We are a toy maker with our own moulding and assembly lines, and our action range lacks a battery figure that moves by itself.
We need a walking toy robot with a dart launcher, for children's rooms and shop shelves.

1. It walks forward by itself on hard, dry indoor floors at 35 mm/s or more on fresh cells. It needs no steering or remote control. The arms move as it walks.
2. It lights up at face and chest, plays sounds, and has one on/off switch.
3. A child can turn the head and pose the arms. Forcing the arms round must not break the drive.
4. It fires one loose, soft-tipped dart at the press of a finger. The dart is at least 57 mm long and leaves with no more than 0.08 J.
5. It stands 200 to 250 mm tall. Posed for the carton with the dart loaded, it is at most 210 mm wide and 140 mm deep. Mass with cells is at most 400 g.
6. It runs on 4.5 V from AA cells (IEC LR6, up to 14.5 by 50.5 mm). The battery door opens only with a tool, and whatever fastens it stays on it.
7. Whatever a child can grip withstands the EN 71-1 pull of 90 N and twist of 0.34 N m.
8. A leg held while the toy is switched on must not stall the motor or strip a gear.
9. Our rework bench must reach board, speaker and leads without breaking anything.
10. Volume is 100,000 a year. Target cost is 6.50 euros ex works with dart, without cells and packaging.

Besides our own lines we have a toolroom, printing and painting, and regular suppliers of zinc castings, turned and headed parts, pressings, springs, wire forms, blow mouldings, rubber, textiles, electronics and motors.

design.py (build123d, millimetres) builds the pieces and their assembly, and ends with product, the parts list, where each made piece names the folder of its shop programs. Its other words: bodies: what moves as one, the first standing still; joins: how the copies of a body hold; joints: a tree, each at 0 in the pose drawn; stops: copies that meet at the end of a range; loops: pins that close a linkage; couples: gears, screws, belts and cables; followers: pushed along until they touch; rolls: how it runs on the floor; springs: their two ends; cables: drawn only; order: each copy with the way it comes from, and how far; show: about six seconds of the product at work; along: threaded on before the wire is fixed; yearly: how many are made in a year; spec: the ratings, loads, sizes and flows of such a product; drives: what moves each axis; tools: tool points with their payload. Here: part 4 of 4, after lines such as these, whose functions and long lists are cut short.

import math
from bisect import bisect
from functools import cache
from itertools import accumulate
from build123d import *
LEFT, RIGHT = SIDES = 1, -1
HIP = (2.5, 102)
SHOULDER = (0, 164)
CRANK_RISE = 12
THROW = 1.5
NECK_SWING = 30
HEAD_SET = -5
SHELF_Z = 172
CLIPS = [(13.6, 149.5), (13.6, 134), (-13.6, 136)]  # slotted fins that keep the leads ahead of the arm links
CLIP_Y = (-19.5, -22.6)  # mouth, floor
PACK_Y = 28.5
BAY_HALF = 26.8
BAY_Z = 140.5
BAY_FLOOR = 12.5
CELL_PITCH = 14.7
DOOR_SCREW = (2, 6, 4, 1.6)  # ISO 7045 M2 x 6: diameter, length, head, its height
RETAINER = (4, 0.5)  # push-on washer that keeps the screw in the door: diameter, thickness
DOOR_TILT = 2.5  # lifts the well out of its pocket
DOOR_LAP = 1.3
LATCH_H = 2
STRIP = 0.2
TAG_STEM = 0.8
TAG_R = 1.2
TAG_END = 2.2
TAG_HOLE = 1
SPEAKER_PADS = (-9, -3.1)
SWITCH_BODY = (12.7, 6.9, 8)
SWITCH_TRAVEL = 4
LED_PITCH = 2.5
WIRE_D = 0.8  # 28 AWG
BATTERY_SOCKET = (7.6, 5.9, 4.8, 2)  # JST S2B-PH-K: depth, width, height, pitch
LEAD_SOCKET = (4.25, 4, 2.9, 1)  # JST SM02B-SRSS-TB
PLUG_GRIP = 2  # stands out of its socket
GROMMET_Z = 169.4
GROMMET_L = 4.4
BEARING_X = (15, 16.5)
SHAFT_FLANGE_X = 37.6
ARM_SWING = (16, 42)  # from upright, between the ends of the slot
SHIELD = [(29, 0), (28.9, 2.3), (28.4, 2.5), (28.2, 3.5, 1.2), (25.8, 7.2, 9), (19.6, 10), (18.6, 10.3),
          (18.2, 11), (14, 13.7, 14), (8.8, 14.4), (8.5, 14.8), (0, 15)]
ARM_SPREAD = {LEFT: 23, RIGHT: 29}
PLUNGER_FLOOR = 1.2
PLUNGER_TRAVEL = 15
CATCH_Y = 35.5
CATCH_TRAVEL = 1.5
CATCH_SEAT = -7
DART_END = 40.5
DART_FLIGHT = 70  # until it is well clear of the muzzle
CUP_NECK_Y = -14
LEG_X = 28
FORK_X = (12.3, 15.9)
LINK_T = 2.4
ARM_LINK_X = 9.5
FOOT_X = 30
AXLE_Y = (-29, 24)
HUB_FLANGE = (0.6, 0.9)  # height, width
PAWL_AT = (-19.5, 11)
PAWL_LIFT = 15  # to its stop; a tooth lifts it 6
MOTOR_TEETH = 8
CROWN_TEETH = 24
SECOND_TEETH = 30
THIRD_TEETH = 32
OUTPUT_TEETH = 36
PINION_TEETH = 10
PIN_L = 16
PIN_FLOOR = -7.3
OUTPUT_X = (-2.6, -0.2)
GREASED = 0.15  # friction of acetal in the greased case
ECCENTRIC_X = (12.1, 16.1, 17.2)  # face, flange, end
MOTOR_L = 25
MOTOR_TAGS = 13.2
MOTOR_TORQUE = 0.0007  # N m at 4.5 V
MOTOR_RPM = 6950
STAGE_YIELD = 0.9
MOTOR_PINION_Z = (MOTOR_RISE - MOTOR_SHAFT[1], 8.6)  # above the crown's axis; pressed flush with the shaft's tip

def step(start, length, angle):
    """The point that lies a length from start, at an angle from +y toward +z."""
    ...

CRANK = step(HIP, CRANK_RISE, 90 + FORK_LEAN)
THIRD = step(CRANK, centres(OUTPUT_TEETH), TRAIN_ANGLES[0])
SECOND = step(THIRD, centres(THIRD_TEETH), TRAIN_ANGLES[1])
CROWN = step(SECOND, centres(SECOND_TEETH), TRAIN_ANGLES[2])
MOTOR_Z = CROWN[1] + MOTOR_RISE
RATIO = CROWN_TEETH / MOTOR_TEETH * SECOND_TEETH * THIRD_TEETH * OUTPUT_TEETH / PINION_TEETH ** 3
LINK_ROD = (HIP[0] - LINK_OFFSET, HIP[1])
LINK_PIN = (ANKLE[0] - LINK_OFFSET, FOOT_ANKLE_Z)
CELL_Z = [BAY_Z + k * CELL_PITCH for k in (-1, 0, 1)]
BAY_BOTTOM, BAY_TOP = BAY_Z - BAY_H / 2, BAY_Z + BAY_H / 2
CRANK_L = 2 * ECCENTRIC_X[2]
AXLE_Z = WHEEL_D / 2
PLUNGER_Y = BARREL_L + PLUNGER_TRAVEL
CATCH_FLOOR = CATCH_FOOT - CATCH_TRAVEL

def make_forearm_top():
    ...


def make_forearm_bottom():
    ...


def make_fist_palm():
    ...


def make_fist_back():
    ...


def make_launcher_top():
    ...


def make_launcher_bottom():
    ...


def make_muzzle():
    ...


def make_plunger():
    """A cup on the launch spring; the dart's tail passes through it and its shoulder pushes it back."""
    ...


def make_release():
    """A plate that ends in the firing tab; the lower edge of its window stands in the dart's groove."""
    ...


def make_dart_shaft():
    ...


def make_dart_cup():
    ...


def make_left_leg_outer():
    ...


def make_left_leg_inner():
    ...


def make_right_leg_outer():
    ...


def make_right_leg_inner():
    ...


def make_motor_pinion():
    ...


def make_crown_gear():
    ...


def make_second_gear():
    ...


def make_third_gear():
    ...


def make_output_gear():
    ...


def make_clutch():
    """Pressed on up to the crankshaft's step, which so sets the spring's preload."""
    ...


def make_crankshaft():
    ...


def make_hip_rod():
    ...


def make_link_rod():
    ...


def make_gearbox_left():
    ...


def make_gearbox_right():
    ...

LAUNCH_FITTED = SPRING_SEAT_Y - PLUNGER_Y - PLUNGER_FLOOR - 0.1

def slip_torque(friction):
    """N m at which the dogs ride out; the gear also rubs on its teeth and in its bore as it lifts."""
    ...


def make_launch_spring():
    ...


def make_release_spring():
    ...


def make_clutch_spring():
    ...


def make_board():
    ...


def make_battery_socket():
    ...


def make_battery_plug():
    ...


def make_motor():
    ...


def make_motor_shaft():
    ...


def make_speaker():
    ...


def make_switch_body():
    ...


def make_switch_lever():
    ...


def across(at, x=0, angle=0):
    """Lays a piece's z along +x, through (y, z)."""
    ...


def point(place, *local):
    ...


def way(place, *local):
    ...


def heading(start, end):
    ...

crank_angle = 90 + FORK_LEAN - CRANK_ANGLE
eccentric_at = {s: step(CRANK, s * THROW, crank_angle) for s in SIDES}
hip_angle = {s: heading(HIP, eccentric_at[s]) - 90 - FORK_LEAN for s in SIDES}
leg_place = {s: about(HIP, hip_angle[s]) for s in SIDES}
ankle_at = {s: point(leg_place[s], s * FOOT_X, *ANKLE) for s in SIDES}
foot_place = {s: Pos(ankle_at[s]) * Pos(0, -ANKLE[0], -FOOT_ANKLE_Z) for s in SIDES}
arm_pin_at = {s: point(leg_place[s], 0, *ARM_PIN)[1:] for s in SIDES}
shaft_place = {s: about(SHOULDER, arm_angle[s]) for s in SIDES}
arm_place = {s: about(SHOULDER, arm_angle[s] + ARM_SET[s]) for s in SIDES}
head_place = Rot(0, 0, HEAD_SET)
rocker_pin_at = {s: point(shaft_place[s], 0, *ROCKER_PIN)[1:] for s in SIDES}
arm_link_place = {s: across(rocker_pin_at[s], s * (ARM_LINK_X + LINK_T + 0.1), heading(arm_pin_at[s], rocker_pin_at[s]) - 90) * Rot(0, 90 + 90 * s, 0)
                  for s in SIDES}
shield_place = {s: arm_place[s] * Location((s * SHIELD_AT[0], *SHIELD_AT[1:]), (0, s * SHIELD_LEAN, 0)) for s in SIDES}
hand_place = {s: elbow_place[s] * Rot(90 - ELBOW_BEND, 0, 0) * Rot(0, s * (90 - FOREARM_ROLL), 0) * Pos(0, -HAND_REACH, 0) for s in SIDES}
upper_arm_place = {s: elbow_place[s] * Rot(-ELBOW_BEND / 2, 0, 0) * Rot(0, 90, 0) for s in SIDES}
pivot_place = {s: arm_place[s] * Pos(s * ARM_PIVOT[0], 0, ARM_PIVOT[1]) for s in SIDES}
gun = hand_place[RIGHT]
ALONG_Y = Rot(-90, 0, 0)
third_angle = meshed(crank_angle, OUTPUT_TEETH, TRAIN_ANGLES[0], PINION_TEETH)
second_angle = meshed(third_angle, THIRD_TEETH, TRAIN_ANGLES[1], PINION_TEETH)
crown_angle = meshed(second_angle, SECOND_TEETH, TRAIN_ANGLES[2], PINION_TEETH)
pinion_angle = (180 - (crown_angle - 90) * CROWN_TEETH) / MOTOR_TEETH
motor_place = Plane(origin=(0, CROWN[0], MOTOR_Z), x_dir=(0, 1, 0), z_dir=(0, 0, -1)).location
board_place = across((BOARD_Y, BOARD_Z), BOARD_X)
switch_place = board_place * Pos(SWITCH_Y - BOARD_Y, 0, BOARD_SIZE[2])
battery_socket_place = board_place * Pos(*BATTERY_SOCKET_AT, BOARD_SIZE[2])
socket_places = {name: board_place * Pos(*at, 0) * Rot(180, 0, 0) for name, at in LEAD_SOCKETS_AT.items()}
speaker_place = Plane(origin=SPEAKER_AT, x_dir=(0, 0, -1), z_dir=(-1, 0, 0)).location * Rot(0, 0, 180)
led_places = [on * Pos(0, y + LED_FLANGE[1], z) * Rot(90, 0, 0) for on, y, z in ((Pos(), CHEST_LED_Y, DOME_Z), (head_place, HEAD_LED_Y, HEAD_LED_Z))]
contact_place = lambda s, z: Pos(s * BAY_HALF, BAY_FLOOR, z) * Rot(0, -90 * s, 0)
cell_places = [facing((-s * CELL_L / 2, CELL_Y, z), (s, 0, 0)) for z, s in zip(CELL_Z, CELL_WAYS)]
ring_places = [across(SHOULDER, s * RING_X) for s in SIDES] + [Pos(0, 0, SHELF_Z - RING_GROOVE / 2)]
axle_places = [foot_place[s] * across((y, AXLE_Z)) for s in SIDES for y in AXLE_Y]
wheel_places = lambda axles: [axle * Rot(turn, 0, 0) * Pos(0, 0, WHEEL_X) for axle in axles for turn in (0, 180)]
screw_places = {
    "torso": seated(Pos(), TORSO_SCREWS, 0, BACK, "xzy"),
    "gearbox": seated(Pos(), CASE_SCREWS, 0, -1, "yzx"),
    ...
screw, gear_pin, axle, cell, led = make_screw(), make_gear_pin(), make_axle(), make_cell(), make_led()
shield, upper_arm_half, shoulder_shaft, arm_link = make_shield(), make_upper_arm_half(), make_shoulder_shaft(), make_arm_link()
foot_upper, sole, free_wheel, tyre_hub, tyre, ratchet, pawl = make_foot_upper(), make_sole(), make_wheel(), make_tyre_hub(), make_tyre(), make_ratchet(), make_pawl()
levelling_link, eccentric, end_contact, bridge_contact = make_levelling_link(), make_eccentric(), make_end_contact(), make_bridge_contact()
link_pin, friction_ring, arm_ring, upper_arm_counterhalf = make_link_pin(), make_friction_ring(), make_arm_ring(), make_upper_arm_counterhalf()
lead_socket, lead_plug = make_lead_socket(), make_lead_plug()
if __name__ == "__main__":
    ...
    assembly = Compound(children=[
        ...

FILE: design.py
        *[shaft_place[s] * Pos(0, *SHOULDER) * Rot(0, 90 - 90 * s, 0) * shoulder_shaft for s in SIDES],  # Shoulder shaft
        *[place * friction_ring for place in ring_places],  # Friction ring
        *[arm_link_place[s] * arm_link for s in SIDES],  # Arm link
        hand_place[LEFT] * make_forearm_top(),  # Forearm top-1
        hand_place[LEFT] * make_forearm_bottom(),  # Forearm bottom-1
        hand_place[LEFT] * make_fist_palm(),  # Fist palm-1
        hand_place[LEFT] * make_fist_back(),  # Fist back-1
        gun * make_launcher_top(),  # Launcher top-1
        gun * make_launcher_bottom(),  # Launcher bottom-1
        gun * make_muzzle(),  # Muzzle-1
        gun * Pos(0, PLUNGER_Y, 0) * ALONG_Y * make_plunger(),  # Plunger-1
        gun * Pos(0, PLUNGER_Y + PLUNGER_FLOOR, 0) * ALONG_Y * make_launch_spring(),  # Launch spring-1
        gun * Pos(0, CATCH_Y, 0) * make_release(),  # Release-1
        gun * Pos(0, CATCH_Y, CATCH_FLOOR) * make_release_spring(),  # Release spring-1
        gun * Pos(0, CUP_NECK_Y, 0) * make_dart_shaft(),  # Dart shaft-1
        gun * Pos(0, CUP_NECK_Y, 0) * make_dart_cup(),  # Dart cup-1
        leg_place[LEFT] * make_left_leg_outer(),  # Left leg outer-1
        leg_place[LEFT] * make_left_leg_inner(),  # Left leg inner-1
        leg_place[RIGHT] * make_right_leg_outer(),  # Right leg outer-1
        leg_place[RIGHT] * make_right_leg_inner(),  # Right leg inner-1
        *[across(LINK_ROD, s * (FOOT_X - LINK_T / 2), hip_angle[s]) * Rot(0, 90 - 90 * s, 0) * levelling_link for s in SIDES],  # Levelling link
        *[foot_place[s] * foot_upper for s in SIDES],  # Foot upper
        *[foot_place[s] * sole for s in SIDES],  # Sole
        *[place * axle for place in axle_places],  # Axle
        *[foot_place[s] * across(LINK_PIN) * link_pin for s in SIDES],  # Link pin
        *[place * tyre_hub for place in wheel_places(axle_places[::2])],  # Tyre hub
        *[place * Pos(0, 0, HUB_FLANGE[1]) * tyre for place in wheel_places(axle_places[::2])],  # Tyre
        *[place * free_wheel for place in wheel_places(axle_places[1::2])],  # Wheel
        *[place * ratchet for place in axle_places[::2]],  # Ratchet
        *[foot_place[s] * across(PAWL_AT) * pawl for s in SIDES],  # Pawl
        Pos() * make_gearbox_left(),  # Gearbox left-1
        Pos() * make_gearbox_right(),  # Gearbox right-1
        motor_place * make_motor(),  # Motor-1
        motor_place * make_motor_shaft(),  # Motor shaft-1
        Pos(0, CROWN[0], CROWN[1] + MOTOR_PINION_Z[0]) * Rot(0, 0, pinion_angle) * make_motor_pinion(),  # Motor pinion-1
        across(CROWN, 0, crown_angle) * make_crown_gear(),  # Crown gear-1
        across(SECOND, 0, second_angle) * make_second_gear(),  # Second gear-1
        across(THIRD, 0, third_angle) * make_third_gear(),  # Third gear-1
        across(CRANK, 0, crank_angle) * make_output_gear(),  # Output gear-1
        across(CRANK, 0, crank_angle) * make_clutch(),  # Clutch-1
        across(CRANK, OUTPUT_X[1]) * make_clutch_spring(),  # Clutch spring-1
        across(CRANK, 0, crank_angle) * make_crankshaft(),  # Crankshaft-1
        *[across(CRANK, 0, crank_angle) * Rot(0, 90 - 90 * s, 0) * eccentric for s in SIDES],  # Eccentric
        *[across(at, PIN_FLOOR + PIN_L / 2) * gear_pin for at in (CROWN, SECOND, THIRD)],  # Gear pin
        across(HIP) * make_hip_rod(),  # Hip rod-1
        across(LINK_ROD) * make_link_rod(),  # Link rod-1
        *[place * cell for place in cell_places],  # Cell
        *[contact_place(s, BAY_Z + s * CELL_PITCH) * end_contact for s in SIDES],  # End contact
        *[contact_place(s, BAY_Z - s * CELL_PITCH / 2) * bridge_contact for s in SIDES],  # Bridge contact
        board_place * make_board(),  # Board-1
        switch_place * make_switch_body(),  # Switch body-1
        switch_place * make_switch_lever(),  # Switch lever-1
        battery_socket_place * make_battery_socket(),  # Battery socket-1
        battery_socket_place * make_battery_plug(),  # Battery plug-1
        *[place * lead_socket for place in socket_places.values()],  # Lead socket
        *[place * lead_plug for place in socket_places.values()],  # Lead plug
        speaker_place * make_speaker(),  # Speaker-1
        *[place * led for place in led_places],  # LED
        *[place * screw for places in screw_places.values() for place in places],  # Screw
    ])


# ---------------------------------------------------------------- Product

def copies(name, *numbers):
    return [f"{name}-{n}" for n in numbers]


def firsts(*names):
    return [f"{name}-1" for name in names]


def made(material, finish, *names, **more):
    return {name: {"folder": name.lower().replace(" ", "_"), "material": material, "finish": finish, **more} for name in names}


def hinge(name, on, moves, at, axis=(1, 0, 0), **more):
    return {"name": name, "type": "hinge", "on": on, "moves": moves, "at": list(at), "axis": list(axis), **more}


def slide(name, on, at, axis, travel, **more):
    return {"name": name, "type": "slide", "on": on, "moves": name, "at": list(at), "axis": list(axis), "range": [0, travel], **more}


def put(names, side=None, travel=30, **more):
    return {"put": names if isinstance(names, list) else [names], **({"from": list(side), "travel": travel} if side else {}), **more}


def group(name, *steps):
    return {"group": name, "steps": list(steps)}


def wire(colour, *points, start="torso", on_start=0):
    """A lead through points; the first few may lie on another body than the torso."""
    ways = [(Vector(b) - Vector(a)).normalized() for a, b in zip(points[:1] + points[:-1], points[1:] + points[-1:])]
    return {"d": WIRE_D, "finish": f"{colour} plastic",
            "through": [[start if k < on_start else "torso", list(p), list(w)] for k, (p, w) in enumerate(zip(points, ways))]}


def plug_end(place, size, pin):
    """A lead's last two points, straight into the back of its plug; pin is 1 or -1."""
    return [point(place, PLUG_GRIP + run, pin * size[3] / 2, size[2] / 2) for run in (0.8, 0)]


def into_plug(name, pin):
    """A lead's way back along the gearbox, and its turn into a plug on the board's inner face."""
    *_, (x, y, z) = end = plug_end(socket_places[name], LEAD_SOCKET, pin)
    r = 3 * WIRE_D
    return [(x - 2 * r, y + 0.8, z), (x - r, y + 0.8 + r, z), *end]


last_screw = dict(zip(screw_places, accumulate(map(len, screw_places.values()))))
screws = {where: copies("Screw", *range(last - len(screw_places[where]) + 1, last + 1)) for where, last in last_screw.items()}
NAMES, NUMBERS = {LEFT: "left", RIGHT: "right"}, {LEFT: 1, RIGHT: 2}
HIP_SWING = math.degrees(math.asin(THROW / CRANK_RISE))
AHEAD, BEHIND, ABOVE, BELOW, PORT, STARBOARD = (0, -1, 0), (0, 1, 0), (0, 0, 1), (0, 0, -1), (1, 0, 0), (-1, 0, 0)
barrel, gun_up, gun_down = way(gun, *AHEAD), way(gun, *ABOVE), way(gun, *BELOW)
sockets, plugs = (copies(f"Lead {name}", 1, 2, 3, 4) + [f"Battery {name}-1"] for name in ("socket", "plug"))

bodies = {
    "torso": ["Torso front-1"],
    "head": firsts("Helmet front", "Helmet back", "Visor", "Grommet") + ["Friction ring-3", "LED-2"] + screws["head"],
    "crank": firsts("Crankshaft", "Clutch", "Clutch spring", "Output gear") + copies("Eccentric", 1, 2),
    "third gear": ["Third gear-1"], "second gear": ["Second gear-1"], "crown gear": ["Crown gear-1"], "rotor": firsts("Motor shaft", "Motor pinion"),
    "switch": ["Switch lever-1"], "plunger": ["Plunger-1"], "release": ["Release-1"], "dart": firsts("Dart shaft", "Dart cup"),
}
joints = [
    hinge("crank", "torso", "crank", (0, *CRANK)),
    *[hinge(name, "torso", name, (0, *at)) for name, at in (("third gear", THIRD), ("second gear", SECOND), ("crown gear", CROWN))],
    hinge("rotor", "torso", "rotor", (0, CROWN[0], MOTOR_Z), ABOVE),
    hinge("neck", "torso", "head", (0, 0, SHELF_Z), ABOVE, range=[-NECK_SWING - HEAD_SET, NECK_SWING - HEAD_SET],
          holds_by=["Friction ring-3", "Torso front-1"]),
    slide("switch", "torso", point(switch_place, 0, 0, SWITCH_BODY[2]), BEHIND, SWITCH_TRAVEL, holds_by=firsts("Switch lever", "Switch body")),
]
joins = [
    *[[rod, half, "press"] for rod in firsts("Hip rod", "Link rod") for half in firsts("Gearbox left", "Gearbox right")],
    *[[pin, "Gearbox right-1", "press"] for pin in copies("Gear pin", 1, 2, 3)], ["Torso back-1", "Door nut-1", "stake"],
    *[[name, "Board-1", "solder"] for name in sockets], *[[*pair, "press"] for pair in zip(plugs, sockets)],
    *[[name, "Crankshaft-1", "press"] for name in ["Clutch-1", *copies("Eccentric", 1, 2)]],
    *[[name, "Torso back-1", "stake"] for name in copies("End contact", 1, 2) + copies("Bridge contact", 1, 2)],  # by folding their tags
    ["Motor pinion-1", "Motor shaft-1", "press"], ["Switch body-1", "Board-1", "solder"], ["Dart cup-1", "Dart shaft-1", "overmould"],
    ["Chest dome-1", "Torso front-1", "glue"], ["LED-1", "Chest dome-1", "glue"], ["Visor-1", "Helmet front-1", "glue"], ["LED-2", "Visor-1", "glue"],
    ["Speaker-1", "Torso front-1", "glue"], ["Grommet-1", "Helmet front-1", "clamp"], ["Fist palm-1", "Fist back-1", "glue"],
]
loops, followers, wheels, limb_steps = [], [], [], {}
stops = [{"joint": "neck", "at": s * NECK_SWING - HEAD_SET, "between": firsts("Helmet back", "Torso back")} for s in SIDES]

for s in SIDES:
    side, n = NAMES[s], NUMBERS[s]
    pair, outward, inward = (2 * n - 1, 2 * n), (s, 0, 0), (-s, 0, 0)
    front, back, lens_copy, outer, inner = (f"{side.title()} {name}-1"
                                            for name in ("shoulder front", "shoulder back", "lens", "leg outer", "leg inner"))
    hand = firsts("Forearm top", "Forearm bottom", "Fist palm", "Fist back") + screws["forearm"] if s == LEFT else firsts("Launcher top",
        "Launcher bottom", "Muzzle", "Launch spring", "Release spring") + screws["launcher"]
    driving, trailing, pin = *copies("Axle", *pair), f"Link pin-{n}"
    arm_halves, arm_ring_copy = [f"Upper arm half-{n}", f"Upper arm counterhalf-{n}"], f"Arm ring-{n}"
    bodies |= {
        f"{side} leg": [outer, inner, *screws[f"{side} leg"]], f"{side} levelling link": [f"Levelling link-{n}"],
        f"{side} foot": [f"Foot upper-{n}", f"Sole-{n}", pin, *screws[f"{side} foot"]], f"{side} pawl": [f"Pawl-{n}"],
        f"{side} front axle": [driving, f"Ratchet-{n}", *copies("Tyre hub", *pair), *copies("Tyre", *pair)],
        f"{side} rear axle": [trailing, *copies("Wheel", *pair)],
        f"{side} arm link": [f"Arm link-{n}"], f"{side} shoulder shaft": [f"Shoulder shaft-{n}", f"Friction ring-{n}"],
        f"{side} shoulder block": [front, back, lens_copy, f"Shield-{n}", arm_ring_copy, *screws[f"{side} shoulder"]],
        f"{side} arm": [*arm_halves, *hand],
    }
    swing = [-HIP_SWING - hip_angle[s], HIP_SWING - hip_angle[s]]
    spread = [end - ARM_SPREAD[s] for end in ARM_SWING]
    link_x = s * (ARM_LINK_X + LINK_T / 2)
    joints += [
        hinge(f"{side} hip", "torso", f"{side} leg", (s * LEG_X, *HIP), range=swing),
        hinge(f"{side} ankle", f"{side} leg", f"{side} foot", ankle_at[s], range=[-swing[1], -swing[0]]),
        hinge(f"{side} levelling link", "torso", f"{side} levelling link", (s * FOOT_X, *LINK_ROD), range=swing),
        *[hinge(f"{side} {end} axle", f"{side} foot", f"{side} {end} axle", point(foot_place[s], 0, y, AXLE_Z))
          for end, y in zip(("front", "rear"), AXLE_Y)],
        hinge(f"{side} pawl", f"{side} foot", f"{side} pawl", point(foot_place[s], 0, *PAWL_AT), range=[-PAWL_LIFT, 2]),
        hinge(f"{side} arm swing", "torso", f"{side} shoulder shaft", (s * BEARING_X[0], *SHOULDER)),
        hinge(f"{side} arm link", f"{side} leg", f"{side} arm link", (link_x, *arm_pin_at[s])),
        hinge(f"{side} shoulder", f"{side} shoulder shaft", f"{side} shoulder block", (s * SHAFT_FLANGE_X, *SHOULDER),
              holds_by=[f"Friction ring-{n}", front]),
        hinge(f"{side} arm spread", f"{side} shoulder block", f"{side} arm", point(pivot_place[s], 0, 0, 0), way(pivot_place[s], 0, -s, 0),
              range=spread, holds_by=[arm_ring_copy, arm_halves[0]]),
    ]
    stops += [{"joint": f"{side} pawl", "at": -PAWL_LIFT, "between": [f"Pawl-{n}", f"Foot upper-{n}"]},
              *[{"joint": f"{side} arm spread", "at": at, "between": [half, front]} for at, half in zip(spread, arm_halves[::-s])]]
    loops += [
        {"type": "slot", "between": [f"{side} leg", "crank"], "at": [s * FORK_X[0], *eccentric_at[s]], "axis": PORT,
         "along": [0, *step((0, 0), 1, heading(HIP, eccentric_at[s]))]},
        {"between": [f"{side} levelling link", f"{side} foot"], "at": point(foot_place[s], 0, *LINK_PIN), "axis": PORT},
        {"between": [f"{side} arm link", f"{side} shoulder shaft"], "at": [link_x, *rocker_pin_at[s]], "axis": PORT},
    ]
    followers.append({"joint": f"{side} pawl", "between": [f"Pawl-{n}", f"Ratchet-{n}"], "toward": 1})
    wheels += [[f"{side} front axle", f"Tyre-{pair[0]}"], [f"{side} rear axle", f"Wheel-{pair[0]}"]]
    joins += [[lens_copy, front, "glue"], [*arm_halves, "glue"],
              [pin, f"Foot upper-{n}", "press"], [f"Ratchet-{n}", driving, "press"],
              *[join for k in pair for join in ([f"Tyre hub-{k}", driving, "press"], [f"Tyre-{k}", f"Tyre hub-{k}", "press"],
                                                [f"Wheel-{k}", trailing, "press"])]]
    ends = list(zip(pair, (PORT, STARBOARD)))
    limb_steps[f"{side} leg"] = [
        group(f"{side} front axle", put(driving), put(f"Ratchet-{n}", STARBOARD, 16),
              *[put(f"{name}-{k}", end, 8) for name in ("Tyre hub", "Tyre") for k, end in ends]),
        group(f"{side} rear axle", put(trailing), *[put(f"Wheel-{k}", end, 8) for k, end in ends]),
        group(f"{side} foot", put(f"Sole-{n}"), put(f"@{side} front axle", ABOVE, 16), put(f"@{side} rear axle", ABOVE, 16),
              put(f"Pawl-{n}", ABOVE, 16), put(f"Foot upper-{n}", ABOVE),
              put(screws[f"{side} foot"], BELOW, 16), put(f"Levelling link-{n}", ABOVE, 12), put(pin, PORT, 40)),
        group(f"{side} leg", put(outer), put(f"@{side} foot", inward, 60), put(inner, inward, 50),
              put(screws[f"{side} leg"], inward), put(f"Arm link-{n}", inward, 8)),
    ]
    limb_steps[f"{side} upper arm"] = group(f"{side} upper arm", put(arm_halves[0]), put(arm_halves[1], way(upper_arm_place[s], *BELOW), 12))
    limb_steps[f"{side} shaft"] = group(f"{side} shaft", put(f"Shoulder shaft-{n}"), put(f"Friction ring-{n}", in_place="opened"))  # stretched on
    ahead, behind = way(arm_place[s], *AHEAD), way(arm_place[s], *BEHIND)
    limb_steps[f"{side} arm"] = [
        group(f"{side} arm", put(front), put(lens_copy, ahead, 20), put(f"@{side} forearm", behind, 110), put(arm_ring_copy, behind, 12),
              put(f"Shield-{n}", behind, 60)),
        put(f"@{side} arm", ahead, 80), put(back, behind, 60), put(screws[f"{side} shoulder"], behind),
    ]

joints += [
    slide("release", "right arm", point(gun, 0, CATCH_Y, 0), gun_down, CATCH_TRAVEL),
    slide("dart", "right arm", point(gun, 0, 0, 0), barrel, DART_FLIGHT, after={"release": CATCH_TRAVEL}, comes_out=True),
    slide("plunger", "right arm", point(gun, 0, PLUNGER_Y, 0), barrel, PLUNGER_TRAVEL),
]
followers.append({"joint": "plunger", "between": firsts("Plunger", "Dart shaft"), "toward": 1})
stops += [{"joint": "plunger", "at": PLUNGER_TRAVEL, "between": firsts("Plunger", "Muzzle")},
          {"joint": "release", "at": CATCH_TRAVEL, "between": firsts("Release", "Launcher bottom")}]

hand_down = way(hand_place[LEFT], *BELOW)
order = [
    group("crank", put("Crankshaft-1"), *[put(name, STARBOARD) for name in firsts("Clutch spring", "Output gear", "Clutch")]),
    group("motor", put(firsts("Motor", "Motor shaft")), put("Motor pinion-1", BELOW, 12)),
    *limb_steps["left leg"], *limb_steps["right leg"], limb_steps["left shaft"], limb_steps["right shaft"],

    group("chassis", put("Gearbox right-1"), put(copies("Gear pin", 1, 2, 3), PORT, 20), put("@crank", PORT), put("@motor", PORT),
          *[put(name, PORT, 16) for name in firsts("Third gear", "Crown gear", "Second gear", "Gearbox left")], put(screws["gearbox"], STARBOARD, 20),
          put(firsts("Hip rod", "Link rod"), PORT, 50), *[put(f"@{NAMES[s]} leg", (s, 0, 0), 35) for s in SIDES],
          *[put(f"Eccentric-{NUMBERS[s]}", path=[[s * (CRANK_L / 2 - ECCENTRIC_X[0] + 0.5), 0, 0], [0, 0, 20], [s * 20, 0, 0]]) for s in SIDES],
          *[put(f"@{NAMES[s]} shaft", (s, 0, 0), 15) for s in SIDES]),
    group("visor", put("Visor-1"), put("LED-2", way(head_place, *BEHIND), 12)),
    group("head", put("Helmet front-1"), *[put(name, way(head_place, *BEHIND)) for name in ("@visor", "Grommet-1", "Helmet back-1", screws["head"])],
          put("Friction ring-3", in_place="opened")),  # stretched on
    group("dome", put("Chest dome-1"), put("LED-1", BEHIND, 12)),
    group("board", put("Board-1"), put(sockets[:-1], STARBOARD, 10), put(sockets[-1], PORT, 10), put(firsts("Switch body", "Switch lever"), PORT, 10)),
    group("back", put("Torso back-1"), put(copies("End contact", 1, 2) + copies("Bridge contact", 1, 2), BEHIND, 25), put("Door nut-1", AHEAD)),
    put("Torso front-1"),
    *[put(name, BEHIND, 75) for name in ("@dome", "Collar-1", "Speaker-1", "@board", "@chassis", "@head")],
    put(plugs, BEHIND, 15), put("@back", BEHIND, 45),  # the battery's plug goes in while the back is held off by its leads
    put(screws["torso"], BEHIND, 35),
    limb_steps["left upper arm"], limb_steps["right upper arm"],
    group("fist", put("Fist palm-1"), put("Fist back-1", way(hand_place[LEFT], *PORT), 15)),
    group("left forearm", put("Forearm top-1"), *[put(name, hand_down)
                                                  for name in ("@left upper arm", "@fist", "Forearm bottom-1", screws["forearm"])]),
    group("plunger", put("Plunger-1"), put("Launch spring-1", way(gun, *BEHIND), 10)),
    group("release", put("Release-1"), put("Release spring-1", gun_down, 8)),
    group("right forearm", put("Launcher bottom-1"),
          *[put(name, gun_up) for name in ("Muzzle-1", "@plunger", "@release", "@right upper arm", "Launcher top-1")],
          put(screws["launcher"], gun_down)),
    *limb_steps["left arm"], *limb_steps["right arm"],
    put("Cell-1", path=[[0, 3, 0], [0, 14, 7]]), put(copies("Cell", 2, 3), BEHIND, 20),
    put("Screw retainer-1", BEHIND, 8),  # the screw goes through it at the first closing, and it stays on the screw from then on
    put("Battery door-1", path=[[0, 0, LATCH_H + 0.5], [0, 10, 0]], turn={"at": [0, PACK_Y, BAY_BOTTOM - DOOR_LAP], "axis": PORT, "angle": -DOOR_TILT}),
    put("Door screw-1", BEHIND, 12),
    group("dart", put("Dart shaft-1"), put("Dart cup-1", barrel, 10)),
    put("@dart", barrel, DART_END + 5, aside={"Release-1": [CATCH_TRAVEL * v for v in gun_down]}),
]

# Supply: one rail of 4.5 V from three AA cells, 0.4 A walking and 0.9 A at the start, by a JST PH plug (2 A) through a polarity guard,
# a 1.1 A resettable fuse against shorts and the slide switch, which is the stop. The motor hangs on the switched rail by the red and blue
# pair; it starts with 0.75 A, and with a leg held the clutch lets it run on at 0.3 to 0.5 A.
# The sound chip drives the 8 ohm speaker through a transistor (yellow pair) and flashes the chest and visor lamps at 10 mA each
# (orange and white pairs; the visor's goes through the neck). Each of these four pairs ends in a JST SH plug (1 A).
# There are no brakes, encoders or sensors.
tag_x, tag_y, motor_tag_z = BAY_HALF - TAG_R - TAG_END + TAG_HOLE, BAY_FLOOR - TAG_STEM - TAG_R - STRIP, MOTOR_Z + MOTOR_L + 2.6
groove_y, groove_z = BAY_FLOOR - 0.2, BAY_Z - CELL_PITCH / 2


def service_loop(pin):
    """Slack along the left flank, with which the back can be held 50 mm off, and the way into the battery's plug."""
    *_, (x, y, z) = end = plug_end(battery_socket_place, BATTERY_SOCKET, pin)
    flank, top = x + 6 * WIRE_D, 155.6 - pin * WIRE_D
    return [(flank, 3, top), (flank, -13, top), (flank, -16.5 + pin, (top + z) / 2), (flank, -13, z), (flank, y + 0.8, z),
            ((flank + x) / 2, y + 0.8 + 3 * WIRE_D, z), *end]


cables = [
    wire("red", (tag_x, tag_y, CELL_Z[2]), (27.4, 8, 156.2), *service_loop(-1)),
    wire("black", (-tag_x, tag_y, CELL_Z[0]), (-24.6, 9.8, 130), (-22.6, 10.6, groove_z), (-19, groove_y, groove_z), (0, groove_y, groove_z),
         (19, groove_y, groove_z), (23, 10.6, groove_z), (25.6, 9.4, 136.5), (28.4, 9.4, 143), (29.8, 8.6, 150.5), (29.6, 6.4, 154), *service_loop(1)),
]
for k, s in enumerate((1, -1)):
    clip_y = CLIP_Y[1] + 1.1 + s * 0.5
    through = lambda clip: [(clip[0] + run, clip_y, clip[1]) for run in (-1, 1)]
    cables += [
        wire(("blue", "red")[k], (0, CROWN[0] + s * MOTOR_TAGS / 2, motor_tag_z), (4.6, CROWN[0] + s * 3.6, 166.2), (8.6, 2 + s, 166.2),
             (10.8, 4 + s * 0.5, 165.4), (10.8, 4.8 + s * 0.5, 161), (10.4, 3 + s * 0.5, 150), (11.2, 2.6 + s * 0.5, 142), (13.6, 4.8, 138.6 - s * 0.5),
             *into_plug("motor", s)),
        wire("yellow", point(speaker_place, 1.5 * s, SPEAKER_PADS[0], SPEAKER_PADS[1] - 0.6), (-16 + s * 0.4, -17, 138 + s * 0.6), *through(CLIPS[2]),
             (0, clip_y - 0.6, 135), *through(CLIPS[1]), (17, -17.6, 133.4 - s * 0.5), (15.4, -8, 132.6 - s * 0.5), *into_plug("speaker", s)),
        wire("orange", point(led_places[0], -s * LED_PITCH / 2, 0, -3.4), (3 - s, clip_y + 0.4, 158.6 - s * 0.6), (8, clip_y, 151.6), *through(CLIPS[0]),
             (17, -17.6, 148.6 - s * 0.5), (15.4, -8, 147.6 - s * 0.5), *into_plug("chest lamp", s)),
        wire("white", point(led_places[1], -s * LED_PITCH / 2, 0, -3.6), point(head_place, -s, -1.2, 194), point(head_place, -s * 0.6, s * 0.6, 186),
             (0, s * WIRE_D / 2, GROMMET_Z + GROMMET_L + 1), (0, s * WIRE_D / 2, GROMMET_Z), (3, s * 0.5 - 0.5, 167.4), (8.4, s * 0.5 - 3, 167),
             (10.8, s * 0.5 - 5, 164.6), (10.8, s * 0.5 - 4.6, 158), (12.6, -0.5, 153.8 - s * 0.5), *into_plug("visor lamp", s), start="head", on_start=5),
    ]

WHITE, BLACK, SILVER, NATURAL, ACETAL = "#f4f0e8 plastic", "#141416 plastic", "#b4b6ba paint", "#efefe6 plastic", "acetal (POM)"
TOY_PULL, TOY_TWIST = 90, 0.34  # N, N m
MOTOR, SWITCH = "small brushed DC motor 130, 6 V, 12500 rpm, knurled shaft", "slide switch SPDT, 12.7 x 6.9, 4 mm travel, lever 4"

product = {
    "name": "Walking toy robot with dart launcher",
    "yearly": 100000,
    "pieces": {
        **made("ABS", WHITE, "Torso back", set=True),
        **made("ABS", WHITE, "Torso front", "Battery door", "Helmet front", "Helmet back", "Left shoulder front",
               "Left shoulder back", "Right shoulder front", "Right shoulder back",
               "Shield", "Forearm top", "Forearm bottom", "Launcher top", "Launcher bottom", "Left leg outer", "Left leg inner",
               "Right leg outer", "Right leg inner", "Foot upper", "Sole",
               "Gearbox left", "Gearbox right"),
        **made("ABS", SILVER, "Collar", "Upper arm half", "Upper arm counterhalf"),
        **made("ABS", BLACK, "Muzzle", "Fist palm", "Fist back"),
        **made("PC", BLACK, "Visor", "Chest dome", "Left lens", "Right lens"),  # smoked, so that the lamps show through
        **made(ACETAL, NATURAL, "Shoulder shaft", "Arm link", "Levelling link", "Plunger", "Release", "Motor pinion",
               "Crown gear", "Second gear", "Third gear", "Output gear",
               "Clutch", "Eccentric", "Wheel", "Tyre hub", "Ratchet", "Pawl"),
        **made("PP", "#55575c plastic", "Dart shaft"),
        **made("TPE", "#ff4a14 plastic", "Dart cup"),
        **made("TPE", "black rubber", "Tyre", "Grommet"),
        **made("cold-heading steel C10C", "nickel", "Crankshaft", "Axle", "Link pin", "Gear pin"),
        **made("bolt steel 23MnB4", "nickel", "Hip rod", "Link rod"),
        **made("spring steel", "steel", "Launch spring", "Release spring", "Clutch spring"),
        **made("stainless spring steel 301", "nickel", "End contact", "Bridge contact", flexible=True, set=True),
        **made("FR4", "green plastic", "Board"),
        "Screw": {"bought": "TAPPING 2.3x8"},
        "Door screw": {"bought": "ISO7045 M2x6"},
        "Door nut": {"bought": "ISO4032 M2"},
        "Screw retainer": {"bought": "push-on retaining washer for M2, nylon, 4 x 0.5", "material": "PA6", "finish": NATURAL, "grams": 0.01,
                           "threads": [{"male": False, "d": DOOR_SCREW[0], "pitch": 0.4, "from": [0, 0, 0], "to": [0, 0, RETAINER[1]]}]},
        **{name: {"bought": sold_as, "material": "PA6", "finish": NATURAL, "grams": grams} for name, sold_as, grams in (
            ("Battery socket", "board socket JST S2B-PH-K, 2 poles, 2 A", 0.15), ("Battery plug", "plug JST PHR-2, 2 poles, 2 A", 0.1),
            ("Lead socket", "board socket JST SM02B-SRSS-TB, 2 poles, 1 A", 0.06), ("Lead plug", "plug JST SHR-02V-S, 2 poles, 1 A", 0.03))},
        "Arm ring": {"bought": "ORING 4.5x1.5"},
        "Friction ring": {"bought": "ORING 10x1.5"},
        "Cell": {"bought": "CELL AA", "grams": 23},  # alkaline
        "LED": {"bought": "LED 3"},
        "Motor": {"bought": MOTOR, "material": "steel", "finish": "zinc steel", "grams": 16.6},
        "Motor shaft": {"bought": MOTOR, "material": "steel", "finish": "steel", "grams": 0.3},
        "Speaker": {"bought": "mylar speaker 28 x 5, 8 ohm, 0.5 W", "material": "steel", "finish": "zinc steel", "grams": 5.5},
        "Switch body": {"bought": SWITCH, "material": "steel", "finish": "zinc steel", "grams": 1.5},
        "Switch lever": {"bought": SWITCH, "material": ACETAL, "finish": "#e8401c plastic", "grams": 0.3},
    },
    "bodies": bodies,
    "joins": joins,
    "joints": joints,
    "stops": stops,
    "loops": loops,
    "couples": [
        {"follows": "third gear", "drive": "crank", "ratio": -OUTPUT_TEETH / PINION_TEETH, "between": firsts("Third gear", "Output gear")},
        {"follows": "second gear", "drive": "third gear", "ratio": -THIRD_TEETH / PINION_TEETH, "between": firsts("Second gear", "Third gear")},
        {"follows": "crown gear", "drive": "second gear", "ratio": -SECOND_TEETH / PINION_TEETH, "between": firsts("Crown gear", "Second gear")},
        {"follows": "rotor", "drive": "crown gear", "ratio": -CROWN_TEETH / MOTOR_TEETH, "between": firsts("Motor pinion", "Crown gear")},
    ],
    "followers": followers,
    "springs": [
        {"copy": "Launch spring-1", "from": ["plunger", point(gun, 0, PLUNGER_Y + PLUNGER_FLOOR, 0)],
         "to": ["right arm", point(gun, 0, PLUNGER_Y + PLUNGER_FLOOR + LAUNCH_FITTED, 0)]},
        {"copy": "Release spring-1", "from": ["right arm", point(gun, 0, CATCH_Y, CATCH_FLOOR)],
         "to": ["release", point(gun, 0, CATCH_Y, CATCH_SEAT)]},
    ],
    "rolls": {"along": AHEAD, "wheels": wheels},
    # The clutch slips at the peak. Run dry it slips at 0.12 N m, still under the 0.15 N m at which the motor stalls on 3.6 V
    "drives": [{"joint": "crank", "by": firsts("Motor", "Motor shaft"), "rated": round(MOTOR_TORQUE * RATIO * STAGE_YIELD ** 4, 3),
                "peak": round(slip_torque(GREASED), 3), "speed": round(MOTOR_RPM * 6 / RATIO)}],
    "tools": [{"on": "Muzzle-1", "at": point(gun, 0, 0, 0), "payload_kg": 0.002}],
    "cables": cables,
    "order": order,
    "show": [
        {"move": {"switch": SWITCH_TRAVEL}, "light": True, "seconds": 0.4},
        {"move": {"crank": 1080, "roll": 110}, "seconds": 2.7, "steady": True},
        {"move": {"right shoulder": 20, "left shoulder": -40, "left arm spread": 16, "right arm spread": -8, "neck": 30}, "seconds": 1},
        {"move": {"right shoulder": -38, "left shoulder": 20, "left arm spread": 0, "right arm spread": 10, "neck": -20}, "seconds": 1.2},
        {"move": {"release": CATCH_TRAVEL}, "seconds": 0.4},
        {"move": {"dart": DART_FLIGHT}, "seconds": 0.5},
    ],
    "spec": {
        "size": [185, None, 220], "volts": 4.5,
        "grams": 365,  # an estimate, with three alkaline cells
        "loads": [  # the pull and the twist of EN 71-1
            {"on": "Helmet front-1", "newtons": TOY_PULL, "way": ABOVE}, {"joint": "neck", "newton_metres": TOY_TWIST},
            {"on": "Muzzle-1", "newtons": TOY_PULL, "way": barrel}, {"on": "Fist back-1", "newtons": TOY_PULL, "way": way(hand_place[LEFT], *AHEAD)},
            {"on": "Shield-1", "newtons": TOY_PULL, "way": way(shield_place[LEFT], *ABOVE)},
            {"on": "Shield-2", "newtons": TOY_PULL, "way": way(shield_place[RIGHT], *ABOVE), "at": point(shield_place[RIGHT], 1 - SHIELD[0][0], 0, 0)},
            {"on": "Foot upper-1", "newtons": TOY_PULL, "way": BELOW},
        ],
    },
}
